**Product**
A flapping-wing micro aerial vehicle: a hand-sized flying machine that carries a camera indoors.

**Who needs it and why**
- University flight labs and indoor flying clubs want to show flapping flight, and to look into rooms where open propellers aren't welcome.
- They repair their aircraft themselves with hand tools, glue and a soldering iron.

**Goals**
- Hover and slow flight in still air, with at least 10% more thrust than weight.
- Steering in climb and turn by radio.
- Live colour picture. Control and picture across a 30 m hall.
- 6 minutes in the air.

**Limits**
- Fits a 250 mm cube with the wings at any point of their beat.
- Flying mass: 13.4 g is the aim, 18 g the limit for flight near people.
- Power: 4 W in a hover.

**Duty and environment**
- Dry halls, 10 to 30 °C.
- Launched by hand. Lands on bare floors at up to 1.5 m/s.
- The battery stays in place in a 100 g knock.
- Battery changed without tools.

**Must work with**
- Single 3.7 V lithium cells, which the users' chargers take.
- The users' 2.4 GHz transmitters and 5.8 GHz video screens.

**Volume and cost**
- 20 a year.
- Build cost of at most €400 each in parts and bought-in work, with any tooling spread over the first year.

---

**What 18 grams and four watts allow**

Everything follows from weight. I plan for 16 g with wires. A hover then needs 16 gf, and the 10% reserve asks for 17.6 gf. Six minutes at 4 W is 0.4 Wh, or 108 mAh at 3.7 V, so I take a 130 mAh cell of 3.6 g.

The loads on the ground are short knocks. Stopping 16 g from 1.5 m/s takes 0.018 J; with 3.6 mm of springy give the peak is 10 N. A 100 g knock on the cell is 3.5 N.

**Two wings or four**

The cube allows spars of about 120 mm; I take 99 mm. I estimate the thrust of four such wings over a 50 degree stroke at 0.021 gf times the square of the beats per second. That gives 15.9 gf at 27.5 Hz and 18.9 gf at 30 Hz. Two wings of the same size would have to beat √2 times faster, at 39 Hz. Air power grows with the cube of the beat, so they would take 1.4 times the power. Four wings win.

They sit on two rockers on one pivot pin. Each rocker carries a lower wing and the opposite upper wing, 138 degrees apart. The lower spars swing from -32 to +18 degrees and come within 5.8 degrees of the upper ones at the clap. The tips lie 3 mm apart fore and aft, so their 2 mm beads pass each other.

**Keeping left and right in step**

One central crank would pull its two rods from a pin up to 2.8 mm off centre, and the sides would move differently. I use two counter-rotating cranks of 2.8 mm radius, with mirrored 9.1 mm rods. The crank gears mesh with each other. The compound gear sits 0.7 mm off centre, so that it drives the left one only and clears the right one by 0.37 mm.

**Gearing a 2 gram motor**

The motor is a 9 mm outrunner of 9,000 rpm/V. Stages of 8 into 27 and 9 into 29 teeth, module 0.3, give 10.9:1. One stage of that ratio would need an 87-tooth wheel 27 mm across.

- Full throttle: 30 Hz is 19,600 rpm, or 2.2 V. With 1.3 A through 1.0 ohm, the motor needs 3.5 V.
- Torque: 1.15 A of useful current gives 11 mN m at the cranks, which is the estimated need. A hover needs 9 mN m.
- At 16:1 a hover alone would need 3.7 V, all that the cell has.

The wheels are hobbed from acetal. The 9-tooth pinion has under 0.5 mm of material between its bore and its tooth roots, so it is brass.

**Ten newtons on each rod**

At full throttle I estimate 10 N on each rod. The rod's eye carries 10 / (1.2 × 1.5) = 5.6 MPa, some 15 at the bore's edge, so milled acetal, with about 25 in fatigue, will do. Each rocker turns 10 N × 6.8 mm into two spars; 34 N mm on a 1.0 × 0.5 mm carbon tube is 370 MPa, under half of the 800 or so that carbon stands in fatigue.

A front plate would support the pins at both ends, but it adds mass and closes the drive to repair. I leave it out, and the pins are cantilevers. The pivot pin takes 20 N at 6.9 mm from the frame: 257 MPa in 1.76 mm of hardened stainless steel, which stands about 600 in fatigue; the crank axles see 270.

The frame's bar is 2.4 mm wide and 6 mm deep there. 20 N × 9.9 mm gives 14 MPa. At 3 mm deep it would be 47 MPa, too much for a part that is loaded 30 times a second. Below the cranks 3 mm is enough: the motor's peak torque puts 7 N on the teeth, about 10 MPa. At the mouth of the pivot's seat the edge pressure is 20 / (1.76 × 5.9) × (4 + 6 × 6.9 / 5.9) = 21 MPa; at the link pins in the acetal cranks it is 10 / (1.11 × 2.3) × (4 + 6 × 0.8 / 2.3) = 24 MPa.

**What €400 each rules out**

Twenty aircraft give €8,000 a year. Moulds for the frame, rockers, gears and fittings would eat most of that. So the drive's plastic pieces are milled or turned from stock, with glass-filled nylon for frame and rockers. Small fittings are printed in resin; the mast's collar and the camera's seat, which take landings, are sintered nylon. Films are laser cut flat from 23 micron polyester. Spars, ribs and boom are bought carbon, cut to length.

**A square boom sets every angle**

On a round boom each fitting would need a jig to clock it. A 1.7 mm square tube does this with its flats. Legs under the boom space the fittings from the mast's collar to the tail module, each stopping on the one before.

The lower wings sweep the room beside the boom. A 17 mm wide cell under them would have to hang about 12 mm down and push the board aft. I hang the thin board there instead, 13 mm below the axis, and put the cell behind the wings. The price is a balance point about 64 mm aft: the machine flies nose-up under power, steadied by a gyroscope, and doesn't glide.

**Steering with under a gram**

Two geared servos of about 1.5 g each would add 2.2 g over coil actuators, out of a thrust reserve of 2.9 g. So two 0.4 g coil and magnet actuators of 0.3 mN m move elevator and rudder. Arms of 6.6 mm and horns of 5.8 and 4.75 mm leave 0.26 and 0.21 mN m at the surfaces, for ±20 and ±25 degrees. A 0.3 mm steel screen between the magnets cuts their pull on each other to about 5% of their torque.

**Camera and landing**

The camera sits at the foot of a 1.5 mm carbon mast, between cheeks that stand proud of the lens. It looks 45 degrees down, past the motor, and so sees ahead in nose-up flight. 10 N at up to 21 mm from the mast's collar is 630 MPa in the rod.

**Wires, assembly and repair**

No wire crosses a moving joint. Three motor leads run by the mast to the board; seven fine wires follow the boom to the tail module. They are soldered before any wing film is on.

1. Motor and compound gear go into the frame.
2. Each side's crank gear, rod and rocker are pinned on the bench, then laid in and held by their axles and the pivot pin.
3. The boom follows, then its fittings from behind, then mast, camera, board and the tail module's tray.
4. The tail is built apart and bonded on, then pushrods and arms.
5. The wings plug into the rockers last, before the cell.

A punch drives the crank axles out from behind; the compound axle has the mast about 7 mm behind it and needs a short one. The pivot pin has the bonded boom behind it, so the boom must come out before the rockers can. A blade parts the module's contact cement.

**Check against the brief**

- 250 mm cube: met. Span 203 mm, length 218 mm, height 152 mm between the ends of the stroke.
- Mass: the limit of 18 g is met at about 16 g; the aim of 13.4 g is missed. I see no cheap way to shed the other 2.6 g, so I ask the buyer: will 16 g do, plus what a heavier motor may add?
- Thrust reserve of 10%: to be tested. I estimate 18%, at a lift coefficient of 1.8; at 1.6 it falls to 5%. The first aircraft goes on a thrust balance; if it falls short, its wings must grow.
- 4 W in a hover: missed. It takes 4.1 W with the coils at rest and 4.5 W with both at full current. Of this, 1.1² × 1.0 = 1.2 W only heats the motor and its leads, so before release I must fit a motor of lower resistance that brings the hover, with both coils at full current, to 4 W or less on the thrust balance, with any added weight counted there and in the thrust reserve. The controller's firmware, which isn't in the design yet, must read the motor's speed from its commutation and stop the throttle at 19,600 rpm, or 30 Hz, the beat for which I sized the rods and pin seats; a full cell of 4.2 V would drive the wings past it. The model below still has the present motor.
- 6 minutes: to be tested. 0.48 Wh lasts 6.4 minutes at 4.5 W, with nothing left over; the motor for 4 W would make it 7.2.
- Hover, slow flight and steering: to be tested, with stabilising firmware still to come. Play leaves the rudder about 2 degrees loose and the elevator 1.5.
- Colour picture and 30 m reach: to be tested, with a 10 mW video transmitter.
- 3.7 V cell, 2.4 and 5.8 GHz: voltage and bands match; the rest isn't shown. I ask the buyer for the users' radio protocol, video standard and charger plug, to choose the units by.
- Hand launch and landing at 1.5 m/s: to be tested. The 3 mm deep joint between mast and camera seat is the one to watch; if it gives, it must be deeper.
- 100 g knock: 3.5 N on 70 mm² of foam tape is 0.05 MPa; to be tested.
- Battery change without tools: met, by peel-off tape and a plug. The board must be held by its edges.
- Repair with hand tools: open at the rockers. Boom and mast's collar need a glue that heat or a blade parts.
- Dry halls, 10 to 30 °C: to be tested.
- 20 a year: served by processes without moulds.
- €400: not costed; quotes must settle it before release. Stock carbon, flat films, printed fittings and the absence of moulds serve it.

Two weak spots remain in the drive. Local stress at the pin seats may reach about 30 MPa, about the fatigue strength of the nylon and above the acetal's, so full throttle is for climbs, and thicker pins must lower it before release. Give and play may use nearly 5 of the 5.8 degrees between the spars at the clap; if a run at 30 Hz closes the gap, the cranks' throw must shrink.

design.py (build123d, millimetres) builds the pieces and their assembly, and ends with product, the parts list, where each made piece names the folder of its shop programs. Its other words: bodies: what moves as one, the first standing still; joins: how the copies of a body hold; joints: a tree, each at 0 in the pose drawn; loops: pins that close a linkage; couples: gears, screws, belts and cables; order: each copy with the way it comes from, and how far; show: about six seconds of the product at work; yearly: how many are made in a year; spec: the ratings, loads, sizes and flows of such a product; turn: leaves its place by turning; drives: what moves each axis; balances: it walks, flies, swims or balances; harnesses: wires and cables with their ends, holds and runs, cut to length. Part 1 of 2:

FILE: design.py
"""Four-winged flapping micro aerial vehicle: x toward the left wing, y aft, z up."""
from math import acos, atan2, cos, degrees, dist, hypot, pi, radians, sin, sqrt, tan

from build123d import *


# Heights count from the boom's axis, which is also the wings' pivot.
AXIS_Z = 29.8
PLAY = 0.05  # machined pieces: end play, and on the diameter running clearance or glue gap
WALL, NYLON_WALL, GLUE_GAP, PRINT_PLAY = 0.6, 0.8, 0.1, 0.2  # printed fittings, in resin and in nylon
LEAD_IN = 0.1

# Carbon stock and film
BOOM_W, BOOM_BORE, BOOM_LENGTH = 1.7, 1.0, 179  # a square tube, whose flats clock every fitting
BOOM_SEAT = BOOM_W + GLUE_GAP
COLLAR, COLLAR_W = BOOM_SEAT + 2 * WALL, 2.4
SPACER_W, SPACER_T = 1.2, 0.8  # legs under the boom, by which each fitting stops on the one before
SPAR_D, SPAR_ROOT, SPAR_LENGTH = 1.0, 1.7, 99
SPAR_BORE = 0.5
BATTEN_W, BATTEN_LENGTH = 0.5, 70
TAIL_ROD_D, RIB_W, BOW_W, BOW_H = 0.8, 0.4, 0.4, 0.8
FILM_T, HEM_ANGLE, FILM_GLUE = 0.023, 270, 0.02

# Gears: 20 degree basic rack (ISO 53), 8 into 27 and 9 into 29, 10.9 to 1 in all
MODULE, PRESSURE_ANGLE, BACKLASH = 0.3, 20, 0.04
PINION_TEETH, PINION_SHIFT, PINION_D = 8, 0.35, 3.1
WHEEL_TEETH, COMPOUND_TEETH, COMPOUND_D, CRANK_TEETH = 27, 9, 3.5, 29
WHEEL_D, CRANK_D = (MODULE * (teeth + 2) for teeth in (WHEEL_TEETH, CRANK_TEETH))
MOTOR_RATIO, CRANK_RATIO = WHEEL_TEETH / PINION_TEETH, CRANK_TEETH / COMPOUND_TEETH
MOTOR_CENTRES, CRANK_CENTRES = (MODULE * (teeth / 2 + PINION_SHIFT) for teeth in (PINION_TEETH + WHEEL_TEETH, COMPOUND_TEETH + CRANK_TEETH))
CRANK_X, CRANK_Z = MODULE * CRANK_TEETH / 2, -11.3  # so that the rockers' lugs clear the teeth
COMPOUND_X = 0.7  # off centre, so that it meets the left crank gear only
COMPOUND_Z = CRANK_Z - sqrt(CRANK_CENTRES**2 - (CRANK_X - COMPOUND_X) ** 2)
MOTOR_Z = COMPOUND_Z - sqrt(MOTOR_CENTRES**2 - COMPOUND_X**2)
LEFT_CRANK, RIGHT_CRANK, COMPOUND, MOTOR = (CRANK_X, CRANK_Z), (-CRANK_X, CRANK_Z), (COMPOUND_X, COMPOUND_Z), (0, MOTOR_Z)
PIVOT = (0, 0)
CRANK_R, CRANK_FACE, CRANK_DISC_D, RIGHT_DISC_H = 2.8, 2.0, 7.9, 0.4
LEFT_HUB_D, RIGHT_HUB_D = 2.5, 3.0  # the hubs make both bores equally long; the left one passes the compound gear
POCKET_D, POCKET_R, POCKET_DEPTH, POCKET_ANGLES = 1.7, 2.55, 3.9, range(60, 360, 60)  # lighten the left crank from behind
RECESS_D, RECESS_DEPTH = 2.8, 0.9  # keeps the axle's head 0.4 under the sweep of the rod, with the gear right aft
WHEEL_FACE, WHEEL_HUB_H, WHEEL_HUB_D, WHEEL_Y = 1.0, 0.7, 4.0, 2.0
COMPOUND_FACE, SPIGOT_D, SPIGOT_SEAT_D, SPIGOT_LEAD_IN = 2.6, 2.1, 2.05, 0.3  # the spigot is knurled
PINION_FACE, PINION_Y = 3.0, 3.3

# Headed pins, by the bores that run on them. Each is pressed to its shoulder, which sets the end play, and holds by its knurled tip
PIVOT_D, AXLE_D, COMPOUND_AXLE_D, LINK_PIN_D = 1.8, 1.5, 1.2, 1.5
PIN_PLAY, PIN_TIGHT, END_PLAY = 0.04, 0.01, 0.2
HEAD_T, HEAD_RIM = 0.3, 0.4
PIN_STEP, PIN_TIP = 0.35, 1.2  # the tip is so much thinner that its knurl passes running bore and seat, and bites only in the seat's floor
SEAT_DEPTH, COMPOUND_SEAT_DEPTH = 4.7, 1.7  # a punch drives the pins out through the seats' floors
LINK_SEAT_D, LINK_SHANK = 1.1, 2.3

# Linkage
WASHER_D, WASHER_BORE, WASHER_T = 3.2, 1.85, 0.3
ROCKER_T, ROCKER_GAP, ROCKER_HUB_D = 2.4, 2.3, 3.4
FRONT, REAR = 1, -1  # the rockers, by the side (sign of x) of their lower wing
ROCKER_RISE = {FRONT: 1.5, REAR: ROCKER_GAP - WASHER_T - PLAY}  # ahead of the face: the front one's hub, and the rear one's hub and arm, up to its rod
ROCKER_Y = (ROCKER_GAP + ROCKER_T) / 2
ROCKER_FACE_Y = ROCKER_Y + ROCKER_T / 2
SOCKET_W, SOCKET_REACH = 2.2, 4.9
SOCKET_MID = (SPAR_ROOT + SOCKET_REACH) / 2
LUG, LUG_R = (6.6, -1.8), 1.35
ROD_CENTRES, ROD_EYE_D, ROD_W, ROD_T = 9.1, 2.7, 1.4, 1.5
CUTTER_R = 0.7  # inside corners of the small milled pieces
LOWER_ANGLE, SOCKET_ANGLE = -2, 138  # lower spar above the horizontal, and from it to the rocker's upper spar
SWEEP = {FRONT: 4.5, REAR: 3.5}  # leaves the tips 3 apart, so that the beads pass each other when the wings clap

# Drive frame and motor
FRAME_Y, FRAME_T, FRAME_BAR, FRAME_FILLET = 3.9, 3.0, 2.4, 1.1
FRAME_DEPTH, FRAME_STEP_Z = 6.0, CRANK_Z - 2.2  # deep from the pivot to the cranks, where the rods bend it
FRAME_BOSS_D, FRAME_BOSS_H, AXLE_BOSS_D = 3.9, 8.7, 3.0
CRANK_BOSS_D, HAUNCH_ANGLE = 3.4, 10
HUB_ROOM_D, BOOM_SOCKET = 4.2, 2.6
BOOM_Y = FRAME_Y + FRAME_BOSS_H - BOOM_SOCKET  # the floor of the boom's socket, behind the pivot pin
MOTOR_RING_D, MOTOR_SEAT_T, MOTOR_RELIEF_D = 5.2, 1.8, 7.6
MOTOR_D, MOTOR_LENGTH, MOTOR_TUBE_D, MOTOR_SHAFT_D = 9.0, 6.0, 3.0, 0.8
MOTOR_BASE_D, MOTOR_BASE_T = 7.0, 1.0
MOTOR_Y = FRAME_Y + MOTOR_SEAT_T

# Wings: corners as (distance from the pivot, y, radius), from the tip round to the root opening
HEM_FROM, HEM_TO, ROOT_EDGE = 8.8, 98.5, 3.0
ROOT_OPENING = [(ROOT_EDGE, 7), (8, 5.5, 2)]
UPPER_WING = [(96, 34.5, 24), (42, 60.5, 40), (ROOT_EDGE, 58.5)]
LOWER_WING = [(94, 36, 64), (48, 78, 58), (ROOT_EDGE, 63)]
UPPER_BATTEN, LOWER_BATTEN = ((8.2, 7.6), 43), ((6, 11), 50)  # start, and angle to the span
PATCH, PATCH_AT = (7, 6, 1), 60  # doubler opposite each batten's outer end
TAPE, UPPER_TAPES, LOWER_TAPES = (5, 18, 2), (13,), (17, 39)  # strips across the battens, and how far along them
BEAD_D, BEAD_LENGTH, BEAD_DEPTH = 2.0, 2.8, 1.6
JOURNAL_D, FLANGE_D = 3.7, 4.8  # on the hangers, for the anchors
ANCHOR_W, ANCHOR_REACH, ANCHOR_BORE = 3.0, 7.0, JOURNAL_D + 2 * PRINT_PLAY

# Camera mast, board and cell
MAST_Y, MAST_D, MAST_LEAN, MAST_TOP, MAST_LENGTH = 12.2, 1.5, 8, 3.0, 21  # to clear the motor's bell
MAST_SOCKET, SEAT_SOCKET, MAST_SOCKET_D = 6.0, 3.0, MAST_D + GLUE_GAP + 2 * NYLON_WALL
MAST_COLLAR, FORK_LAP, FORK_TOP, FORK_H = 4.5, 2.0, -4.5, 3.5  # the fork grips the frame's bar
CAMERA_W, CAMERA_LENGTH, LENS_D, LENS_LENGTH, LENS_GUARD = 3.0, 4.0, 2.4, 1.0, 0.3
CAMERA_Y, CAMERA_Z, CAMERA_TILT = 16.7, -26.6, 45  # it looks past the motor, and level in slow nose-up flight
BOARD_W, BOARD_LENGTH, BOARD_T, BOARD_CORNER = 20, 26, 0.5, 1.5
BOARD_Y, BOARD_TOP = 55, -13  # 5 under the lower wings at the bottom of their stroke, as room for their billow
HANGER_PITCH, PEG_D, PEG_HOLE = 21, 1.2, 1.3
HANGER_LENGTH, HANGER_LEG = 6.4, 1.6
HANGER_W, HANGER_FOOT = 2.6, (3.8, 4.0, 1.0)  # the cell's plug pushes and pulls beside the foot, which ends at the board's edge
CELL_PLUG = (2.5, 7.8)  # JST PH, under the board beside the rear hanger, which takes the push
CELL_W, CELL_LENGTH, CELL_T, CELL_Y, CELL_TOP = 17, 24, 5.0, 82.7, -6.0
PAD_W, PAD_LENGTH, PAD_T = 7, 10, 0.5
SADDLE_COLLAR, SADDLE_WEB = 5, 1.4
TRANSMITTER, TRANSMITTER_X, TRANSMITTER_Y = (12, 15, 2.8), -3.8, 50

# Tail module: sections as (y, width, underside)
MODULE_ROWS = [(104, 7.6, -6.6), (117, 9.4, -8.0), (138, 10.4, -8.0)]
MODULE_TOP, MODULE_R, MODULE_COLLAR = -0.6, 1.8, 4
COIL_D, COIL_LENGTH, COIL_X, COIL_SHAFT_D = 6.0, 3.1, 1.4, 1.0
SCREEN_D, SCREEN_T = 5.8, 0.3  # iron between the magnets: at opposite throws they couple with 5% of their torque
RECEIVER, RECEIVER_Y = (6, 9, 1.4), 121.7
AERIAL_HOLE_D, AERIAL_AT = 1.6, (2.1, 129.2)
LEVER_X, LEVER_Y, LEVER_Z = 5.8, 134.3, -4.3
LEVER_ARM, LEVER_W, LEVER_HUB_D, LEVER_T = 6.6, 1.6, 2.6, 0.8
WIRE_D, WIRE_BEND_R, WIRE_LEG, WIRE_HOLE = 0.4, 0.6, 2.7, 0.45
KEEPER_D, KEEPER_LENGTH = 1.0, 1.0
WIRE_STAND_OFF = WIRE_BEND_R + PLAY  # from the pushrod's axis to the arm or horn, so that only its straight leg lies in the hole
PUSHROD_X, PUSHROD_Z = LEVER_X - LEVER_T / 2 - WIRE_STAND_OFF, LEVER_Z + LEVER_ARM

# Tail
BOW_Y, POST_Y, HINGE_GAP, STAB_Z = 140, 190, 1.6, -2.0
HINGE_Y = POST_Y + HINGE_GAP
EYE_D, HINGE_BORE = 2.2, TAIL_ROD_D + PLAY  # the bearings are drilled to size
TAIL_BORES = ((0, TAIL_ROD_D + GLUE_GAP), (HINGE_GAP, HINGE_BORE))  # (aft of the post, diameter): a fixed rod's seat, a hinge rod's bearing
STAB_BOW_R, STAB_BOW_TURN, STAB_BOW_LEG = 46, 58, 58
FIN_BOW_FOOT, FIN_BOW_RISE, FIN_BOW_ARCS, FIN_BOW_LEG = 1.7, 9, ((34, 50), (100, 19)), 12.5
BOW_SOCKET_TOP = 4.2
STAB_HALF, FIN_TOP, TIP_SOCKET = 55.3, 54.3, 1.8  # ends of the rods, and how deep they sit in the tip fittings
JOINT_FROM, JOINT_HALF, JOINT_TOP, POST_FOOT = 185.5, 3.2, 2.85, -0.7
JOINT_AFT = HINGE_GAP + 0.5  # a thicker wall behind the hinge rods
ELEVATOR_HORN, HORN_HUB_D, HORN_HUB = 5.8, 1.9, 1.9
GUSSET_W, GUSSET_REACH = 2.2, 3.2  # tie the ribs to their hinge rods
ELEVATOR_CHORD, ELEVATOR_HALF, ELEVATOR_NOTCH, ELEVATOR_RIB_X, BRACE_FROM = 19.6, 60.6, (8, 2.2), 16, 4.6
RUDDER_FOOT, RUDDER_HEEL, RUDDER_KNEE, RUDDER_PEAK, RUDDER_NOSE = 5, (11, 15.2), 39, (64, 20.6), (56.6, 1.6)  # (z, aft of the hinge)

ON_BASE = (Align.CENTER, Align.CENTER, Align.MIN)
HANGING = (Align.CENTER, Align.CENTER, Align.MAX)


def polar(origin, length, angle):
    return origin[0] + length * cos(radians(angle)), origin[1] + length * sin(radians(angle))


def heading(a, b):
    return degrees(atan2(b[1] - a[1], b[0] - a[0]))


def turned(point, angle):
    return polar(PIVOT, hypot(*point), heading(PIVOT, point) + angle)


def mirrored(points):
    return [(-p[0], *p[1:]) for p in points]


def meshing(centre, teeth, turn, other, other_teeth):
    """The turn at which a gear about `other` meshes with the one about `centre`."""
    line = heading(centre, other)
    return line + 180 + (line - turn) * teeth / other_teeth + 180 / other_teeth


LEFT_LUG = turned(LUG, LOWER_ANGLE)
LUG_REACH = dist(LEFT_CRANK, LEFT_LUG)
LEFT_TURN = heading(LEFT_CRANK, LEFT_LUG) - degrees(acos((CRANK_R**2 + LUG_REACH**2 - ROD_CENTRES**2) / (2 * CRANK_R * LUG_REACH)))
RIGHT_THROW = 180 / CRANK_TEETH  # the right crank pin lies under a tooth, the left one under a gap
RIGHT_TURN = 180 - LEFT_TURN - RIGHT_THROW
COMPOUND_TURN = meshing(LEFT_CRANK, CRANK_TEETH, LEFT_TURN, COMPOUND, COMPOUND_TEETH)
MOTOR_TURN = meshing(COMPOUND, WHEEL_TEETH, COMPOUND_TURN, MOTOR, PINION_TEETH)
LEFT_PIN = polar(LEFT_CRANK, CRANK_R, LEFT_TURN)
RIGHT_LUG, RIGHT_PIN = mirrored([LEFT_LUG, LEFT_PIN])
LEFT_DISC_Y, RIGHT_DISC_Y = -ROCKER_FACE_Y, ROCKER_GAP / 2 - ROCKER_RISE[REAR]  # each crank's face is level with its rocker's lug
CRANK_Y = RIGHT_DISC_Y + RIGHT_DISC_H + CRANK_FACE
SETBACK = RIGHT_DISC_Y - LEFT_DISC_Y  # of the right rod, axle and seat behind the left ones
LEFT_DISC_H, LEFT_HUB_H = RIGHT_DISC_H + SETBACK, FRAME_Y - END_PLAY / 2 - CRANK_Y
RIGHT_HUB_H = LEFT_HUB_H + SETBACK
SPIGOT_LENGTH = FRAME_Y - END_PLAY / 2 - WHEEL_Y
LINK_JOURNAL = ROD_T + 2 * PLAY
LEFT_ROD_Y, RIGHT_ROD_Y = LEFT_DISC_Y - LINK_JOURNAL / 2, RIGHT_DISC_Y - LINK_JOURNAL / 2
PIVOT_HEAD_Y = -ROCKER_FACE_Y - ROCKER_RISE[FRONT] - END_PLAY / 2
AXLE_HEAD_Y = LEFT_DISC_Y + RECESS_DEPTH - END_PLAY / 2
COMPOUND_HEAD_Y = WHEEL_Y - COMPOUND_FACE - END_PLAY / 2
# The pins' steps from the head down, as (diameter, to this depth under the head)
PIVOT_PIN, CRANK_AXLE, COMPOUND_AXLE = ([(bore - PIN_PLAY, FRAME_Y + seat - head), (bore - PIN_PLAY - PIN_STEP, FRAME_Y + seat - head + PIN_TIP)] for bore, head, seat in (
    (PIVOT_D, PIVOT_HEAD_Y, SEAT_DEPTH), (AXLE_D, AXLE_HEAD_Y, SEAT_DEPTH), (COMPOUND_AXLE_D, COMPOUND_HEAD_Y, COMPOUND_SEAT_DEPTH)))
LINK_PIN = [(LINK_PIN_D - PIN_PLAY, LINK_JOURNAL), (LINK_SEAT_D + PIN_TIGHT, LINK_JOURNAL + LINK_SHANK)]
# The frame's seats, as (centre, diameter, diameter of the hole in the floor, mouth behind the face, depth)
SEATS = [(centre, *(d - PIN_TIGHT for d, _ in pin), mouth, depth) for centre, pin, mouth, depth in (
    (PIVOT, PIVOT_PIN, 0, SEAT_DEPTH), (LEFT_CRANK, CRANK_AXLE, 0, SEAT_DEPTH), (RIGHT_CRANK, CRANK_AXLE, SETBACK, SEAT_DEPTH), (COMPOUND, COMPOUND_AXLE, 0, COMPOUND_SEAT_DEPTH))]
PUSHROD_RUN = HINGE_Y - LEVER_Y
ELEVATOR_RISE = STAB_Z + ELEVATOR_HORN - PUSHROD_Z
ELEVATOR_PUSHROD = hypot(PUSHROD_RUN, ELEVATOR_RISE)


# ---------------------------------------------------------------- shared sketches and features
def outline(corners):
    """A face through corners (x, y) or (x, y, radius)."""
    points = [c[:2] for c in corners]
    clockwise = sum((b[0] - a[0]) * (b[1] + a[1]) for a, b in zip(points, points[1:] + points[:1])) > 0
    with BuildSketch() as sketch:
        Polygon(*(points[::-1] if clockwise else points), align=None)
        for x, y, radius in (c for c in corners if len(c) == 3):
            fillet(sketch.vertices().sort_by_distance((x, y, 0))[0], radius)
    return sketch.sketch


def inside_corners(sketch):
    """The corners of a sketch that a cutter has to round."""
    face = sketch.faces()[0]
    return [v for v in face.outer_wire().vertices() if sum(face.is_inside(polar((v.X, v.Y), 0.02, a + 1)) for a in range(0, 360, 10)) > 19]


def gear_outline(teeth, tip_d, shift=0.0):
    """Involute teeth, with a gap centred on +x."""
    pitch_r, alpha = MODULE * teeth / 2, radians(PRESSURE_ANGLE)
    base_r, root_r, tip_r = pitch_r * cos(alpha), pitch_r - MODULE * (1.25 - shift), tip_d / 2
    thickness = MODULE * (pi / 2 + 2 * shift * tan(alpha)) - BACKLASH

    def half_tooth(r):
        roll = acos(min(base_r / r, 1))
        return degrees(thickness / (2 * pitch_r) + tan(alpha) - alpha - tan(roll) + roll)

    radii, step = (root_r, base_r, (2 * base_r + tip_r) / 3, tip_r), 360 / teeth
    with BuildSketch() as sketch:
        with BuildLine():
            for middle in ((k + 0.5) * step for k in range(teeth)):
                rising, falling = ([polar(PIVOT, r, middle + side * half_tooth(r)) for r in radii] for side in (-1, 1))
                for flank in (rising, falling):
                    Line(*flank[:2])
                    ThreePointArc(*flank[1:])
                RadiusArc(rising[-1], falling[-1], -tip_r)
                RadiusArc(falling[0], polar(PIVOT, root_r, middle + step - half_tooth(root_r)), -root_r)
        make_face()
    return sketch.sketch


def drilled(mouth, way, d, depth):
    """What a 118 degree drill takes: full diameter to `depth`, from a little outside the mouth."""
    with BuildPart() as hole:
        with BuildSketch(Plane.XZ):
            Polygon((0, -0.8), (d / 2, -0.8), (d / 2, depth), (0, depth + 0.3 * d), align=None)
        revolve(axis=Axis.Z)
    return Plane(mouth, z_dir=way) * hole.part


def ring(d, bore, height):
    with BuildPart() as part:
        with BuildSketch():
            Circle(d / 2)
            Circle(bore / 2, mode=Mode.SUBTRACT)
        extrude(amount=height)
    return part.part


def rod(d, length, bore=0):
    with BuildPart() as part:
        with BuildSketch(Plane.YZ):
            Circle(d / 2)
            if bore:
                Circle(bore / 2, mode=Mode.SUBTRACT)
        extrude(amount=length)
    return part.part


def square_rod(width, length):
    with BuildPart() as part:
        Box(length, width, width, align=(Align.MIN, Align.CENTER, Align.MIN))
    return part.part


def headed_pin(steps):
    """The head stands on z = 0; the last step is knurled, which raises crests about 0.1 above it."""
    with BuildPart() as part:
        Cylinder(steps[0][0] / 2 + HEAD_RIM, HEAD_T, align=ON_BASE)
        for d, depth in steps:
            Cylinder(d / 2, depth, align=HANGING)
        chamfer(part.edges().sort_by(Axis.Z)[0], LEAD_IN)
    return part.part


# ---------------------------------------------------------------- nose drive (z points forward)
def frame_outline():
    with BuildSketch() as sketch:
        Rectangle(FRAME_BAR, -MOTOR_Z, align=(Align.CENTER, Align.MAX))
        shoulder = polar(LEFT_CRANK, CRANK_BOSS_D / 2, 90 - HAUNCH_ANGLE)
        haunch = [(CRANK_X, CRANK_Z - FRAME_BAR / 2), shoulder]
        add(outline([*haunch, (0, shoulder[1] + shoulder[0] * tan(radians(HAUNCH_ANGLE))), *mirrored(haunch)[::-1]]))
        Circle(FRAME_BOSS_D / 2)
        with Locations(LEFT_CRANK, RIGHT_CRANK):
            Circle(CRANK_BOSS_D / 2)
        with Locations(COMPOUND):
            Circle(AXLE_BOSS_D / 2)
        with Locations(MOTOR):
            Circle(MOTOR_RING_D / 2)
        fillet(inside_corners(sketch), FRAME_FILLET)
    return sketch.sketch


def frame_ridge_outline():
    """Behind the right arm, where it gives back the depth that the hub's room takes in front."""
    with BuildSketch() as sketch:
        SlotCenterPoint((-(CRANK_X + FRAME_BAR / 2) / 2, CRANK_Z), RIGHT_CRANK, CRANK_BOSS_D + 2 * PLAY)
    return sketch.sketch


def make_drive_frame():
    with BuildPart() as part:
        extrude(frame_outline(), amount=-FRAME_DEPTH)
        with Locations((0, FRAME_STEP_Z, -FRAME_T)):
            Box(MOTOR_D, -MOTOR_Z, FRAME_DEPTH, align=(Align.CENTER, Align.MAX, Align.MAX), mode=Mode.SUBTRACT)
        with Locations((*MOTOR, -MOTOR_SEAT_T)):
            Cylinder(MOTOR_RELIEF_D / 2, FRAME_T, align=HANGING, mode=Mode.SUBTRACT)
        Cylinder(FRAME_BOSS_D / 2, FRAME_BOSS_H, align=HANGING)
        extrude(frame_outline() & frame_ridge_outline(), amount=FRAME_BOSS_H, dir=(0, 0, -1))
        with Locations(RIGHT_CRANK):
            Cylinder(HUB_ROOM_D / 2, SETBACK, align=HANGING, mode=Mode.SUBTRACT)
        with Locations((0, 0, -FRAME_BOSS_H)):
            Box(BOOM_W + PLAY, BOOM_W + PLAY, BOOM_SOCKET, align=ON_BASE, mode=Mode.SUBTRACT)
        for centre, d, tip_d, mouth, depth in SEATS:
            with Locations(centre):
                CounterBoreHole(tip_d / 2, d / 2, mouth + depth)
        with Locations(MOTOR):
            Hole((MOTOR_TUBE_D + PLAY) / 2)
    return part.part


def make_pivot_pin():
    return headed_pin(PIVOT_PIN)


def make_crank_axle():
    return headed_pin(CRANK_AXLE)


def make_compound_axle():
    return headed_pin(COMPOUND_AXLE)


def make_link_pin():
    return headed_pin(LINK_PIN)


def crank_pockets():
    return [((*polar(PIVOT, POCKET_R, angle), 0), (0, 0, 1), POCKET_D, POCKET_DEPTH) for angle in POCKET_ANGLES]


def crank_gear(disc_h, hub_d, hub_h, throw, pockets=()):
    with BuildPart() as part:
        extrude(gear_outline(CRANK_TEETH, CRANK_D), amount=CRANK_FACE)
        Cylinder(CRANK_DISC_D / 2, CRANK_FACE + disc_h, align=ON_BASE)
        Cylinder(hub_d / 2, hub_h, align=HANGING)
        with Locations((0, 0, CRANK_FACE + disc_h)):
            CounterBoreHole(AXLE_D / 2, RECESS_D / 2, RECESS_DEPTH)
        with Locations(polar(PIVOT, CRANK_R, throw)):
            Hole(LINK_SEAT_D / 2)
        for pocket in pockets:
            add(drilled(*pocket), mode=Mode.SUBTRACT)
    return part.part


def make_left_crank_gear():
    return crank_gear(LEFT_DISC_H, LEFT_HUB_D, LEFT_HUB_H, 0, crank_pockets())


def make_right_crank_gear():
    return crank_gear(RIGHT_DISC_H, RIGHT_HUB_D, RIGHT_HUB_H, RIGHT_THROW)


def make_compound_wheel():
    with BuildPart() as part:
        extrude(gear_outline(WHEEL_TEETH, WHEEL_D), amount=-WHEEL_FACE)
        Cylinder(WHEEL_HUB_D / 2, WHEEL_FACE + WHEEL_HUB_H, align=HANGING)
        Hole(SPIGOT_SEAT_D / 2)
    return part.part


def make_compound_pinion():
    with BuildPart() as part:
        extrude(gear_outline(COMPOUND_TEETH, COMPOUND_D, PINION_SHIFT), amount=COMPOUND_FACE)
        Cylinder(SPIGOT_D / 2, SPIGOT_LENGTH - SPIGOT_LEAD_IN, align=HANGING)
        with Locations((0, 0, -SPIGOT_LENGTH)):
            Cone((SPIGOT_D - SPIGOT_LEAD_IN) / 2, SPIGOT_D / 2, SPIGOT_LEAD_IN, align=ON_BASE)
        Hole(COMPOUND_AXLE_D / 2)
    return part.part


def make_motor_pinion():
    with BuildPart() as part:
        extrude(gear_outline(PINION_TEETH, PINION_D, PINION_SHIFT), amount=PINION_FACE)
        Hole((MOTOR_SHAFT_D + PLAY) / 2)
    return part.part


def rocker_arm(hand):
    """Hub, the lower spar's socket along x, and the link pin's lug, on whose flat top the spar lies."""
    half, shelf, hub_r = SOCKET_W / 2, -SPAR_D / 2 - PLAY, ROCKER_HUB_D / 2
    under = heading(PIVOT, LUG) - degrees(acos((hub_r - LUG_R) / hypot(*LUG)))
    arm = [(0, half), (SOCKET_REACH, half), (SOCKET_REACH, shelf), (LUG[0], shelf), polar(LUG, LUG_R, under), polar(PIVOT, hub_r, under)]
    with BuildSketch() as sketch:
        with Locations((hand * LUG[0], LUG[1])):
            Circle(LUG_R)
        split(bisect_by=Plane.XZ.offset(-shelf))
        add(outline(arm if hand == FRONT else mirrored(arm)))
        Circle(hub_r)
    return sketch.sketch


def rocker_outline(hand):
    with BuildSketch() as sketch:
        add(rocker_arm(hand))
        Rectangle(SOCKET_REACH, SOCKET_W, rotation=90 + hand * (SOCKET_ANGLE - 90), align=(Align.MIN, Align.CENTER))
        fillet(inside_corners(sketch), CUTTER_R)
    return sketch.sketch


def rocker_rise_outline(hand):
    """What of the rocker stands ahead of its face lies within this."""
    with BuildSketch() as sketch:
        if hand == FRONT:
            Circle(WASHER_D / 2)
        else:
            SlotCenterPoint((-LUG[0] / 2, LUG[1] / 2), (-LUG[0], LUG[1]), ROCKER_HUB_D + 2 * PLAY)
    return sketch.sketch


def spar_sockets(hand):
    """Mouth and drilling direction of a rocker's two sockets."""
    sockets = []
    for angle in (0, SOCKET_ANGLE):
        radial = Vector(hand * cos(radians(angle)), sin(radians(angle)))
        outward = radial * cos(radians(SWEEP[hand])) - Vector(0, 0, sin(radians(SWEEP[hand])))
        sockets.append((radial * SOCKET_MID + outward * (SOCKET_REACH - SOCKET_MID), -outward))
    return sockets


def rocker(hand):
    with BuildPart() as part:
        extrude(rocker_outline(hand), amount=ROCKER_T / 2, both=True)
        extrude(rocker_outline(hand) & rocker_rise_outline(hand), amount=ROCKER_T / 2 + ROCKER_RISE[hand], dir=(0, 0, 1))
        Hole(PIVOT_D / 2)
        with Locations((hand * LUG[0], LUG[1])):
            Hole(LINK_SEAT_D / 2)
        for mouth, way in spar_sockets(hand):
            add(drilled(mouth, way, SPAR_D + PLAY, SOCKET_REACH - SPAR_ROOT), mode=Mode.SUBTRACT)
    return part.part


def make_front_rocker():
    return rocker(FRONT)


def make_rear_rocker():
    return rocker(REAR)


def connecting_rod_outline():
    with BuildSketch() as sketch:
        Rectangle(ROD_CENTRES, ROD_W, align=(Align.MIN, Align.CENTER))
        with Locations((0, 0), (ROD_CENTRES, 0)):
            Circle(ROD_EYE_D / 2)
        fillet(inside_corners(sketch), FRAME_FILLET)
    return sketch.sketch


def make_connecting_rod():
    with BuildPart() as part:
        extrude(connecting_rod_outline(), amount=ROD_T)
        with Locations((0, 0), (ROD_CENTRES, 0)):
            Hole(LINK_PIN_D / 2)
    return part.part


def make_pivot_washer():
    return ring(WASHER_D, WASHER_BORE, WASHER_T)


def make_motor_stator():
    with BuildPart() as part:
        Cylinder(MOTOR_TUBE_D / 2, MOTOR_SEAT_T, align=ON_BASE)
        Cylinder(MOTOR_BASE_D / 2, MOTOR_BASE_T, align=HANGING)
        Cylinder(MOTOR_TUBE_D / 2, MOTOR_LENGTH - WALL - PLAY, align=HANGING)
        with BuildSketch(Plane.XY.offset(-MOTOR_BASE_T - 0.4)):
            with PolarLocations(2.35, 9):  # wound poles
                RectangleRounded(2.2, 0.95, 0.2)
        extrude(amount=-3.5)
        Hole((MOTOR_SHAFT_D + PLAY) / 2)
    return part.part


def make_motor_rotor():
    with BuildPart() as part:
        with Locations((0, 0, -MOTOR_LENGTH)):
            Cylinder(MOTOR_D / 2, MOTOR_LENGTH - MOTOR_BASE_T - 0.6, align=ON_BASE)
        chamfer(part.edges().sort_by(Axis.Z)[0], 0.4)
        with Locations((0, 0, WALL - MOTOR_LENGTH)):
            Cylinder(MOTOR_D / 2 - 0.85, MOTOR_LENGTH, align=ON_BASE, mode=Mode.SUBTRACT)
        with PolarLocations(2.6, 5):  # cooling holes
            Hole(0.8)
        with Locations((0, 0, -MOTOR_LENGTH)):
            Cylinder(MOTOR_SHAFT_D / 2, MOTOR_LENGTH + MOTOR_Y - PINION_Y + PINION_FACE, align=ON_BASE)
        chamfer(part.edges().sort_by(Axis.Z)[-1], LEAD_IN)
    return part.part


# ---------------------------------------------------------------- films: the rod lies on x, the film beneath it toward +y
HEM_R = SPAR_D / 2 + FILM_GLUE


def hems(shape):
    """From and to of each edge of a film's outline that lies along its rod."""
    boxes = [edge.bounding_box() for edge in shape.edges()]
    return sorted((b.min.X, b.max.X) for b in boxes if b.max.Y < 1e-4)


def with_tabs(shape, width):
    with BuildSketch() as sketch:
        add(shape)
        for start, end in hems(shape):
            with Locations((start, 0)):
                Rectangle(end - start, width, align=(Align.MIN, Align.MAX))
    return sketch.sketch


def tail_film(shape):
    """Glued flat on its finished frame."""
    with BuildPart() as part:
        with BuildSketch(Plane.XY.offset(-TAIL_ROD_D / 2 - FILM_GLUE)):
            add(with_tabs(shape, TAIL_ROD_D / 2))
        extrude(amount=-FILM_T)
    return part.part


def wing_film(shape):
    """Its tab is folded over the spar."""
    under = -HEM_R - FILM_T
    with BuildPart() as part:
        with BuildSketch(Plane.XY.offset(under)):
            add(shape)
        extrude(amount=FILM_T)
        with BuildSketch(Plane.XZ):
            for start, end in hems(shape):
                with Locations((start, under)):
                    Rectangle(end - start, FILM_T, align=Align.MIN)
        revolve(axis=-Axis.X, revolution_arc=HEM_ANGLE)
    return part.part


def spar_origin_y(hand):
    return -hand * ROCKER_Y - SOCKET_MID * tan(radians(SWEEP[hand]))


def on_spar(point, hand):
    """A point of the wing's plan, measured along and across the swept spar."""
    along, across = turned((point[0], point[1] - spar_origin_y(hand)), -SWEEP[hand])
    return (hand * along, across, *point[2:])


def wing_outline(plan, hand):
    return outline([(hand * HEM_FROM, 0), (hand * HEM_TO, 0), *(on_spar(p, hand) for p in plan + ROOT_OPENING)])


def make_left_lower_wing():
    return wing_film(wing_outline(LOWER_WING, FRONT))


def make_right_upper_wing():
    return wing_film(wing_outline(UPPER_WING, FRONT))


def make_right_lower_wing():
    return wing_film(wing_outline(LOWER_WING, REAR))


def make_left_upper_wing():
    return wing_film(wing_outline(UPPER_WING, REAR))


def doubler(size):
    with BuildPart() as part:
        with BuildSketch():
            RectangleRounded(*size)
        extrude(amount=FILM_T)
    return part.part


def make_batten_patch():
    return doubler(PATCH)


def make_batten_tape():
    return doubler(TAPE)


def make_tip_bead():
    with BuildPart() as part:
        Cylinder(BEAD_D / 2, BEAD_LENGTH - BEAD_D / 2, align=ON_BASE)
        with Locations((0, 0, BEAD_LENGTH - BEAD_D / 2)):
            Sphere(BEAD_D / 2, arc_size1=0, align=ON_BASE)
        add(drilled((0, 0, 0), (0, 0, 1), SPAR_D + PLAY, BEAD_DEPTH), mode=Mode.SUBTRACT)
    return part.part


def make_wing_anchor():
    """Swivels on a hanger's journal and holds the rear of the two wing roots of one rocker; its arms lie in line with the spars."""
    with BuildPart() as part:
        with BuildSketch():
            Circle(ANCHOR_BORE / 2 + WALL)
            for angle in (0, SOCKET_ANGLE):
                with Locations(Rot(0, 0, angle) * Pos(0, -SPAR_D / 2)):
                    Rectangle(ANCHOR_REACH, WALL, align=Align.MIN)
        extrude(amount=ANCHOR_W / 2, both=True)
        Hole(ANCHOR_BORE / 2)
    return part.part


# ---------------------------------------------------------------- fittings on the boom (origin on its axis)
def make_boom():
    with BuildPart() as part:
        Box(BOOM_W, BOOM_W, BOOM_LENGTH, align=ON_BASE)
        chamfer(part.edges().filter_by(Axis.Z, reverse=True), 2 * LEAD_IN)
        Hole(BOOM_BORE / 2)
    return part.part


def collar(start, end, wall=WALL):
    with BuildPart() as part:
        with BuildSketch(Plane.XZ.offset(-end)):
            RectangleRounded(BOOM_SEAT + 2 * wall, BOOM_SEAT + 2 * wall, wall)
        extrude(amount=end - start)
    return part.part


def boom_bore(start, end):
    with BuildPart() as bore:
        with BuildSketch(Plane.XZ.offset(-end)):
            Rectangle(BOOM_SEAT, BOOM_SEAT)
        extrude(amount=end - start)
    return bore.part


def spacer(start, end):
    with BuildPart() as part:
        with Locations((0, (start + end) / 2, -BOOM_SEAT / 2)):
            Box(SPACER_W, end - start, SPACER_T, align=HANGING)
    return part.part


def on_mast(distance):
    """A place down the mast from the boom's axis, with z toward the camera."""
    return Rot(MAST_LEAN - 180, 0, 0) * Pos(0, 0, distance)


CAMERA = Location((0, CAMERA_Y - MAST_Y, CAMERA_Z), (CAMERA_TILT, 0, 0))


def make_mast_collar():
    """Stops on the frame's boss, and braces frame, mast and boom to each other."""
    front, bar = FRAME_Y + FRAME_BOSS_H - MAST_Y, FRAME_Y + FRAME_DEPTH - MAST_Y
    rear, mouth = front + MAST_COLLAR, on_mast(MAST_TOP + MAST_SOCKET).position
    with BuildPart() as part:
        add(collar(front, rear, NYLON_WALL))
        add(spacer(rear, BOARD_Y - HANGER_LENGTH - MAST_Y))
        with Locations(on_mast(MAST_TOP - NYLON_WALL)):
            Cylinder(MAST_SOCKET_D / 2, MAST_SOCKET + NYLON_WALL, align=ON_BASE)
        with BuildSketch(Plane.YZ):  # web
            add(outline([(front, 0), (rear, 0), (rear, -BOOM_SEAT), (mouth.Y + MAST_D, mouth.Z + NYLON_WALL), (front, mouth.Z + NYLON_WALL)]))
        extrude(amount=NYLON_WALL, both=True)
        with Locations((0, bar - FORK_LAP, FORK_TOP)):
            Box(FRAME_BAR + GLUE_GAP + 2 * NYLON_WALL, front - bar + FORK_LAP, FORK_H, align=(Align.CENTER, Align.MIN, Align.MAX))
            Box(FRAME_BAR + GLUE_GAP, FORK_LAP + GLUE_GAP, FORK_H, align=(Align.CENTER, Align.MIN, Align.MAX), mode=Mode.SUBTRACT)
        with Locations(on_mast(MAST_TOP)):
            Cylinder((MAST_D + GLUE_GAP) / 2, MAST_SOCKET, align=ON_BASE, mode=Mode.SUBTRACT)
        add(boom_bore(front, rear), mode=Mode.SUBTRACT)
    return part.part


def make_camera_seat():
    """A channel that squares the camera; its cheeks stand proud of lens and body, and take the landings."""
    foot, width, length = on_mast(MAST_TOP + MAST_LENGTH), CAMERA_W + GLUE_GAP, CAMERA_LENGTH + LENS_LENGTH + LENS_GUARD
    with BuildPart() as part:
        with Locations(CAMERA * Pos(0, (CAMERA_LENGTH - length) / 2, (NYLON_WALL - LENS_GUARD) / 2)):
            Box(width + 2 * NYLON_WALL, length, CAMERA_W + NYLON_WALL + LENS_GUARD)
        fillet(part.edges().filter_by(Axis.X), 1)
        with Locations(foot * Pos(0, 0, -SEAT_SOCKET)):
            Cylinder(MAST_SOCKET_D / 2, SEAT_SOCKET + MAST_SOCKET_D, align=ON_BASE)
        with Locations(CAMERA * Pos(0, 0, CAMERA_W / 2)):
            Box(width, 2 * length, 2 * CAMERA_W, align=HANGING, mode=Mode.SUBTRACT)
        with Locations(foot):
            Cylinder((MAST_D + GLUE_GAP) / 2, SEAT_SOCKET, align=HANGING, mode=Mode.SUBTRACT)
    return part.part


def make_camera():
    with BuildPart() as part:
        Box(CAMERA_W, CAMERA_LENGTH, CAMERA_W)
        fillet(part.edges().filter_by(Axis.Y), 0.4)
        with BuildSketch(Plane.XZ.offset(CAMERA_LENGTH / 2)):
            Circle(LENS_D / 2)
        extrude(amount=LENS_LENGTH)
        with Locations(Plane.XZ.offset(CAMERA_LENGTH / 2 + LENS_LENGTH)):
            Cone(0.4, 0.9, 0.3, align=HANGING, mode=Mode.SUBTRACT)
    return part.part


def make_board_hanger():
    """Two stand journal to journal, which spaces their pegs, and shut in the wing anchors between their flanges."""
    flange, foot = -ANCHOR_W - 1.5 * GLUE_GAP, -HANGER_PITCH / 2
    with BuildPart() as part:
        with BuildSketch(Plane.XZ):
            Circle(JOURNAL_D / 2)
        extrude(amount=-flange)
        chamfer(part.edges().sort_by(Axis.Y)[-1], 2 * LEAD_IN)
        with BuildSketch(Plane.XZ.offset(-flange)):
            Circle(FLANGE_D / 2)
        extrude(amount=WALL)
        add(collar(-HANGER_LENGTH, flange))
        with BuildSketch(Plane.YZ):  # leg
            add(outline([(flange, -BOOM_SEAT / 2), (flange, -FLANGE_D / 2), (foot + HANGER_LEG / 2, BOARD_TOP), (foot - HANGER_LEG / 2, BOARD_TOP), (-HANGER_LENGTH, -BOOM_SEAT), (-HANGER_LENGTH, -BOOM_SEAT / 2)]))
        extrude(amount=HANGER_W / 2, both=True)
        with Locations((0, -BOARD_LENGTH / 2, BOARD_TOP)):
            Box(*HANGER_FOOT, align=(Align.CENTER, Align.MIN, Align.MIN))
        with Locations((0, foot, BOARD_TOP)):
            Cylinder(PEG_D / 2, BOARD_T, align=HANGING)
        chamfer(part.edges().sort_by(Axis.Z)[0], LEAD_IN)
        add(boom_bore(-HANGER_LENGTH, 0), mode=Mode.SUBTRACT)
    return part.part


def make_control_board():
    with BuildPart() as part:
        with BuildSketch():
            RectangleRounded(BOARD_W, BOARD_LENGTH, BOARD_CORNER)
            with GridLocations(0, HANGER_PITCH, 1, 2):
                Circle(PEG_HOLE / 2, mode=Mode.SUBTRACT)
        extrude(amount=BOARD_T)
    return part.part


def make_cell_saddle():
    shoe, half = CELL_TOP + PAD_T, SADDLE_COLLAR / 2
    with BuildPart() as part:
        add(collar(-half, half))
        add(spacer(BOARD_Y + HANGER_LENGTH - CELL_Y, MODULE_ROWS[0][0] - CELL_Y))
        Box(SADDLE_WEB, SADDLE_COLLAR, -shoe, align=HANGING)
        with BuildSketch(Plane.XY.offset(shoe)):
            RectangleRounded(PAD_W, PAD_LENGTH, 1)
        extrude(amount=WALL)
        add(boom_bore(-half, half), mode=Mode.SUBTRACT)
    return part.part


def make_foam_pad():
    with BuildPart() as part:
        with BuildSketch():
            RectangleRounded(PAD_W, PAD_LENGTH, 1)
        extrude(amount=PAD_T)
    return part.part


def make_cell():
    with BuildPart() as part:
        Box(CELL_W, CELL_LENGTH, CELL_T, align=HANGING)
        fillet(part.edges(), 1.2)
    return part.part


def make_video_transmitter():
    width, length, height = TRANSMITTER
    with BuildPart() as part:
        Box(width, length, 0.6, align=HANGING)
        Box(width - 2, length - 4, height, align=HANGING)  # screening can
    return part.part


# ---------------------------------------------------------------- tail module (origin on the levers' axis)
def module_body(inset=0.0):
    """The module's outside, or with an inset the room inside it, which is open at the front."""
    with BuildPart() as body:
        for y, width, under in MODULE_ROWS:
            y -= inset * (y == MODULE_ROWS[-1][0])
            with BuildSketch(Plane.XZ.offset(LEVER_Y - y)):
                with Locations((0, (MODULE_TOP + under) / 2 - LEVER_Z)):
                    RectangleRounded(width - 2 * inset, MODULE_TOP - under - 2 * inset, MODULE_R - inset)
        loft(ruled=True)
    return body.part


def module_shell():
    """Cover and tray before they are parted, with the cradle of the two actuators."""
    with BuildPart() as room:
        add(module_body(WALL))
        split(bisect_by=Plane.XZ.offset(COIL_D / 3))
    with BuildPart() as shell:
        add(module_body())
        add(room.part, mode=Mode.SUBTRACT)
        with GridLocations(2 * COIL_X + COIL_LENGTH, 0, 2, 1):
            Cylinder((COIL_D + GLUE_GAP) / 2, COIL_LENGTH + GLUE_GAP, rotation=(0, 90, 0), mode=Mode.SUBTRACT)
        Cylinder(COIL_D / 2 - WALL, 2 * COIL_X, rotation=(0, 90, 0), mode=Mode.SUBTRACT)
        Cylinder((SCREEN_D + GLUE_GAP) / 2, SCREEN_T + GLUE_GAP, rotation=(0, 90, 0), mode=Mode.SUBTRACT)
        Cylinder(COIL_SHAFT_D / 2 + 0.2, 2 * LEVER_X, rotation=(0, 90, 0), mode=Mode.SUBTRACT)
    return shell.part


def make_module_cover():
    """The boom closes the slot along its top, and runs through a collar at each end."""
    front, rear = MODULE_ROWS[0][0] - LEVER_Y, MODULE_ROWS[-1][0] - LEVER_Y
    with BuildPart() as part:
        add(module_shell())
        split(bisect_by=Plane.XY)
        with Locations((0, 0, -LEVER_Z)):
            add(collar(front, front + MODULE_COLLAR))
            add(collar(rear - COLLAR_W, rear))
            add(boom_bore(front, rear), mode=Mode.SUBTRACT)
        with Locations((0, front + MODULE_COLLAR, -LEVER_Z)):
            Box(BOOM_SEAT, -front - MODULE_COLLAR - COIL_D / 3, COLLAR, align=(Align.CENTER, Align.MIN, Align.CENTER), mode=Mode.SUBTRACT)
    return part.part


def make_module_tray():
    y, width, under = MODULE_ROWS[1]
    with BuildPart() as part:
        add(module_shell())
        split(bisect_by=Plane.XY, keep=Keep.BOTTOM)
        for side in (1, -1):  # tongues that locate it in the cover
            with Locations((side * (width / 2 - 1.5 * WALL - PLAY), y + 2 - LEVER_Y, 0)):
                Box(WALL, 3, 0.8, align=ON_BASE)
            with Locations((side * (width / 2 - 1.25 * WALL - PLAY), y + 2 - LEVER_Y, 0)):
                Box(1.5 * WALL, 3, 1, align=HANGING)
        with Locations((AERIAL_AT[0], AERIAL_AT[1] - LEVER_Y, 0)):
            Hole(AERIAL_HOLE_D / 2)
    return part.part


def make_receiver():
    width, length, height = RECEIVER
    with BuildPart() as part:
        Box(width, length, 0.6, align=ON_BASE)
        Box(4, 4, height, align=ON_BASE)
    return part.part


def make_actuator_coil():
    with BuildPart() as part:
        Cylinder(COIL_D / 2, COIL_LENGTH, align=ON_BASE)
        chamfer(part.edges().filter_by(GeomType.CIRCLE), 0.2)
        with Locations((0, 0, COIL_LENGTH / 2)):
            Cylinder(1.8, 1.6, mode=Mode.SUBTRACT)
        Hole((COIL_SHAFT_D + PLAY) / 2)
    return part.part


def make_actuator_magnet():
    with BuildPart() as part:
        Cylinder(COIL_SHAFT_D / 2, LEVER_X + LEVER_T / 2 + LEAD_IN - COIL_X, align=ON_BASE)
        chamfer(part.edges().sort_by(Axis.Z)[-1], LEAD_IN)
        with Locations((0, 0, COIL_LENGTH / 2)):
            Cylinder(1.7, 1.5)
    return part.part


def make_actuator_screen():
    with BuildPart() as part:
        with BuildSketch():
            Circle(SCREEN_D / 2)
        extrude(amount=SCREEN_T)
    return part.part


def lever_outline():
    with BuildSketch() as sketch:
        SlotCenterToCenter(2 * LEVER_ARM, LEVER_W)
        Circle(LEVER_HUB_D / 2)
        fillet(inside_corners(sketch), FRAME_FILLET)
    return sketch.sketch


def make_actuator_lever():
    with BuildPart() as part:
        extrude(lever_outline(), amount=LEVER_T)
        Hole((COIL_SHAFT_D + PLAY) / 2)
        with GridLocations(2 * LEVER_ARM, 0, 2, 1):
            Hole(WIRE_HOLE / 2)
    return part.part


def pushrod(length, far_leg):
    """Wire along y with an L bend at each end: the first along x for the lever, the second along far_leg."""
    with BuildPart() as part:
        with BuildLine() as path:
            FilletPolyline((WIRE_LEG, 0, 0), (0, 0, 0), (0, length / 2, 0), radius=WIRE_BEND_R)
            FilletPolyline((0, length / 2, 0), (0, length, 0), Vector(0, length, 0) + Vector(far_leg) * WIRE_LEG, radius=WIRE_BEND_R)
        with BuildSketch(Plane.YZ.offset(WIRE_LEG)):
            Circle(WIRE_D / 2)
        sweep(path=path.wire())
    return part.part


def make_elevator_pushrod():
    return pushrod(ELEVATOR_PUSHROD, (1, 0, 0))


def make_rudder_pushrod():
    return pushrod(PUSHROD_RUN, (0, 0, -1))


def horn_outline(arm):
    with BuildSketch() as sketch:
        SlotCenterPoint((arm / 2, 0), (arm, 0), LEVER_W)
        Circle(HORN_HUB_D / 2)
        fillet(inside_corners(sketch), FRAME_FILLET)
    return sketch.sketch


def horn(arm):
    with BuildPart() as part:
        extrude(horn_outline(arm), amount=LEVER_T)
        Cylinder(HORN_HUB_D / 2, HORN_HUB, align=ON_BASE)
        Hole((TAIL_ROD_D + PLAY) / 2)
        with Locations((arm, 0)):
            Hole(WIRE_HOLE / 2)
    return part.part


def make_elevator_horn():
    return horn(ELEVATOR_HORN)


def make_rudder_horn():
    return horn(PUSHROD_X)


# ---------------------------------------------------------------- tail: stabiliser and fin have x along their rod and y forward
TAIL_CHORD = POST_Y - BOW_Y


def stabiliser_bow_line(out=0.0, to_spar=False):
    """The bow's centre line, or a line `out` outside it; to_spar ends it short of the tip fittings."""
    with BuildLine() as line:
        arc = CenterArc((0, TAIL_CHORD - STAB_BOW_R), STAB_BOW_R + out, 90 - STAB_BOW_TURN, 2 * STAB_BOW_TURN)
        leg = ((arc @ 0).Y - HINGE_GAP) / sin(radians(STAB_BOW_TURN)) if to_spar else STAB_BOW_LEG
        PolarLine(arc @ 0, leg, -STAB_BOW_TURN)
        PolarLine(arc @ 1, leg, 180 + STAB_BOW_TURN)
    return line.wire()

def fin_bow_line(out=0.0, to_post=False):
    with BuildLine() as line:
        edge = Line((BOW_SOCKET_TOP + 0.3 if to_post else FIN_BOW_FOOT, TAIL_CHORD + out), (FIN_BOW_RISE, TAIL_CHORD + out))
        for radius, turn in FIN_BOW_ARCS:
            edge = JernArc(edge @ 1, edge % 1, radius + out, -turn)
        leg = (HINGE_GAP - (edge @ 1).Y) / (edge % 1).Y if to_post else FIN_BOW_LEG
        Line(edge @ 1, edge @ 1 + (edge % 1) * leg)
    return line.wire()


def bow(line):
    with BuildPart() as part:
        with BuildSketch(Plane(line @ 0, x_dir=(0, 0, 1), z_dir=line % 0)):
            Rectangle(BOW_H, BOW_W)
        sweep(path=line)
    return part.part


def make_stabiliser_bow():
    return bow(stabiliser_bow_line())


def make_fin_bow():
    return bow(fin_bow_line())


def tip_fitting(line, rod_end):
    """Caps a fixed rod, bears the hinge rod behind it, and takes the bow in a groove; the origin is the fixed rod's end."""
    leg = line.edges().sort_by(Axis.X)[-1]
    slope = (leg % 0).X / (leg % 0).Y
    fore, aft, half = EYE_D / 2, -HINGE_GAP - EYE_D / 2, hypot(1, slope) * BOW_W / 2

    def beside_bow(y, out):
        return (leg @ 0).X + slope * (y - (leg @ 0).Y) + out - rod_end, y

    with BuildPart() as part:
        extrude(outline([(-TIP_SOCKET, fore), (-TIP_SOCKET, aft), beside_bow(aft, half), beside_bow(fore, half)]), amount=EYE_D / 2, both=True)
        fillet(part.edges().filter_by(Axis.X), WALL)
        extrude(outline([beside_bow(y, out) for y, out in ((fore, -half), (aft, -half), (aft, 1), (fore, 1))]), amount=(BOW_H + GLUE_GAP) / 2, both=True, mode=Mode.SUBTRACT)
        with BuildSketch(Plane.YZ.offset(-TIP_SOCKET)):
            for y, d in TAIL_BORES:
                with Locations((-y, 0)):
                    Circle(d / 2)
        extrude(amount=TIP_SOCKET + PRINT_PLAY, mode=Mode.SUBTRACT)
    return part.part


def make_stabiliser_tip():
    return tip_fitting(stabiliser_bow_line(), STAB_HALF)


def make_fin_tip():
    return tip_fitting(fin_bow_line(), FIN_TOP)


def make_bow_collar():
    with BuildPart() as part:
        add(collar(-COLLAR_W / 2, COLLAR_W / 2))
        Cylinder(EYE_D / 2 + PLAY, BOW_SOCKET_TOP, align=ON_BASE)
        Box(COLLAR_W, COLLAR_W, BOW_H / 2 - STAB_Z, align=HANGING)
        with Locations((0, 0, FIN_BOW_FOOT)):  # socket of the fin's bow
            Box(BOW_H + 2 * PLAY, BOW_W + 2 * PLAY, BOW_SOCKET_TOP, align=ON_BASE, mode=Mode.SUBTRACT)
        with Locations((0, 0, STAB_Z + BOW_H / 2)):  # groove of the stabiliser's bow
            Box(COLLAR, BOW_W + 2 * PLAY, BOW_H, align=HANGING, mode=Mode.SUBTRACT)
        add(boom_bore(-COLLAR_W / 2, COLLAR_W / 2), mode=Mode.SUBTRACT)
    return part.part


def make_tail_joint():
    """Ends the boom, holds stabiliser spar and fin post, and bears both hinge rods; the origin is on the boom's axis, at the post."""
    boom_end = BOOM_Y + BOOM_LENGTH - POST_Y
    with BuildPart() as part:
        add(collar(JOINT_FROM - POST_Y, 0))
        with BuildSketch(Plane.XY.offset(STAB_Z)):
            SlotCenterPoint((0, JOINT_AFT / 2), (0, JOINT_AFT), EYE_D)
        extrude(amount=JOINT_TOP - STAB_Z)
        with BuildSketch(Plane.YZ):
            SlotCenterPoint((JOINT_AFT / 2, STAB_Z), (JOINT_AFT, STAB_Z), EYE_D + 2 * PLAY)
        extrude(amount=JOINT_HALF, both=True)
        add(boom_bore(JOINT_FROM - POST_Y, boom_end), mode=Mode.SUBTRACT)
        for y, d in TAIL_BORES:
            with Locations((0, y, POST_FOOT - PLAY)):
                Cylinder(d / 2, 2 * JOINT_TOP, align=ON_BASE, mode=Mode.SUBTRACT)
            with Locations((0, y, STAB_Z)):
                Cylinder(d / 2, 2 * JOINT_HALF, rotation=(0, 90, 0), mode=Mode.SUBTRACT)
    return part.part


def make_rib_gusset():
    """Sits on a hinge rod, which lies on x, and laps over the root of a rib behind it."""
    groove = (TAIL_ROD_D + GLUE_GAP) / 2
    with BuildPart() as part:
        with BuildSketch(Plane.YZ):
            Circle(groove + WALL)
            with Locations((0, RIB_W - TAIL_ROD_D / 2)):
                Rectangle(GUSSET_REACH, WALL, align=Align.MIN)
                Rectangle(GUSSET_REACH, GUSSET_REACH, align=(Align.CENTER, Align.MAX), mode=Mode.SUBTRACT)
            Circle(groove, mode=Mode.SUBTRACT)
        extrude(amount=GUSSET_W / 2, both=True)
    return part.part


STAB_HEM_TO, FIN_HEM_TO = STAB_HALF - TIP_SOCKET - 0.3, FIN_TOP - TIP_SOCKET - 0.3
ELEVATOR_GUSSETS, RUDDER_GUSSETS = (ELEVATOR_RIB_X, STAB_HEM_TO - GUSSET_W / 2), (RUDDER_FOOT + GUSSET_W / 2, FIN_HEM_TO - GUSSET_W / 2)


def stabiliser_outline():
    edge = stabiliser_bow_line(BOW_W / 2, to_spar=True)
    tip = edge.vertices().sort_by(Axis.X)[-1]
    half = [(tip.X, tip.Y), (STAB_HEM_TO, HINGE_GAP), (STAB_HEM_TO, 0), (ELEVATOR_NOTCH[0], 0), (ELEVATOR_NOTCH[0], HINGE_GAP)]
    with BuildSketch() as sketch:
        with BuildLine():
            add(edge)
            Polyline(*mirrored(half), *half[::-1])
        make_face()
    return sketch.sketch


def fin_outline():
    edge = fin_bow_line(BOW_W / 2, to_post=True)
    foot, *_, tip = edge.vertices().sort_by(Axis.X)
    root, behind_collar = COLLAR / 2 + 0.1, TAIL_CHORD - COLLAR_W / 2 - 0.3
    with BuildSketch() as sketch:
        with BuildLine():
            add(edge)
            Polyline((foot.X, foot.Y), (foot.X, behind_collar), (root, behind_collar), (root, HINGE_GAP), (RUDDER_FOOT, HINGE_GAP), (RUDDER_FOOT, 0),
                     (FIN_HEM_TO, 0), (FIN_HEM_TO, HINGE_GAP), (tip.X, tip.Y))
        make_face()
    return sketch.sketch


def elevator_outline():
    half = [ELEVATOR_NOTCH, (ELEVATOR_NOTCH[0], 0), (STAB_HEM_TO, 0), (STAB_HEM_TO, 2), (ELEVATOR_HALF, ELEVATOR_CHORD)]
    return outline(half + mirrored(half)[::-1])


def rudder_outline():
    return outline(mirrored([(RUDDER_FOOT, 0), (FIN_HEM_TO, 0), (FIN_HEM_TO, RUDDER_NOSE[1]), RUDDER_NOSE, RUDDER_PEAK, RUDDER_HEEL]))


def make_stabiliser_film():
    return tail_film(stabiliser_outline())


def make_fin_film():
    return tail_film(fin_outline())


def make_elevator_film():
    return tail_film(elevator_outline())


def make_rudder_film():
    return tail_film(rudder_outline())


# Ribs of the control surfaces, end to end: (along the hinge, aft of it)
RIB_FROM, RIB_TO = TAIL_ROD_D / 2 + PLAY, ELEVATOR_CHORD - RIB_W
ELEVATOR_EDGE = (RIB_W - ELEVATOR_HALF, RIB_TO + RIB_W / 2), (ELEVATOR_HALF - RIB_W, RIB_TO + RIB_W / 2)
ELEVATOR_RIB = (ELEVATOR_RIB_X, RIB_FROM), (ELEVATOR_RIB_X, RIB_TO)
ELEVATOR_TIP_RIB = (ELEVATOR_GUSSETS[1] - RIB_W / 2, RIB_FROM + 0.1), (ELEVATOR_HALF - RIB_W, RIB_TO - 0.1)
ELEVATOR_BRACE = (ELEVATOR_RIB_X + 0.3, BRACE_FROM), (ELEVATOR_HALF - 0.9, RIB_TO - 0.2)
RUDDER_EDGE = (RUDDER_HEEL[0], RUDDER_HEEL[1] - RIB_W / 2), (RUDDER_PEAK[0] - 0.6, RUDDER_PEAK[1] - 0.3)
RUDDER_FOOT_RIB = (RUDDER_FOOT + RIB_W, RIB_FROM + 0.1), (RUDDER_HEEL[0], RUDDER_HEEL[1] - 0.5)
RUDDER_TOP_RIB = (RUDDER_NOSE[0] - RIB_W / 2, RUDDER_NOSE[1] + 0.1), (RUDDER_PEAK[0], RUDDER_PEAK[1] + 0.6)
RUDDER_BRACE = (FIN_HEM_TO - 0.3, RIB_FROM + 0.1), (RUDDER_KNEE, 17.5)


def rib(ends):
    return square_rod(RIB_W, dist(*ends))


# ---------------------------------------------------------------- places
def spot(x, y, z):
    return [x, y, z + AXIS_Z]


def at(x, y, z, turn=(0, 0, 0)):
    return Location(tuple(spot(x, y, z)), turn)


def nose(centre, y, turn=0):
    """For a piece of the drive, about its axis at (x, z)."""
    return at(centre[0], y, centre[1], (90, 0, turn))


def wing(hand, upper):
    return at(0, spar_origin_y(hand), 0, (0, -hand * (LOWER_ANGLE + upper * SOCKET_ANGLE), hand * SWEEP[hand]))


def along_spar(hand, upper, distance):
    return wing(hand, upper) * Rot(0, 0, 90 - 90 * hand) * Pos(distance, 0, 0)


def along_batten(hand, upper, distance, height):
    start, angle = UPPER_BATTEN if upper else LOWER_BATTEN
    return wing(hand, upper) * Pos(*on_spar(start, hand), height - SPAR_D / 2) * Rot(0, 0, 90 + hand * (angle - SWEEP[hand] - 90)) * Pos(distance, 0, 0)


def on_film(surface, ends, side=1):
    a, b = ends if side > 0 else mirrored(ends)
    return surface * Location((*a, -TAIL_ROD_D / 2), (0, 0, heading(a, b)))


WINGS = [(FRONT, False), (FRONT, True), (REAR, False), (REAR, True)]
SIDES = (1, -1)  # left (elevator), right (rudder)
STABILISER, FIN = at(0, POST_Y, STAB_Z, (0, 0, 180)), at(0, POST_Y, 0, (0, 90, 180))
ELEVATOR, RUDDER = at(0, HINGE_Y, STAB_Z), at(0, HINGE_Y, 0, (0, 90, 0))
ELEVATOR_ROD = at(PUSHROD_X, LEVER_Y, PUSHROD_Z, (degrees(atan2(ELEVATOR_RISE, PUSHROD_RUN)), 0, 0))
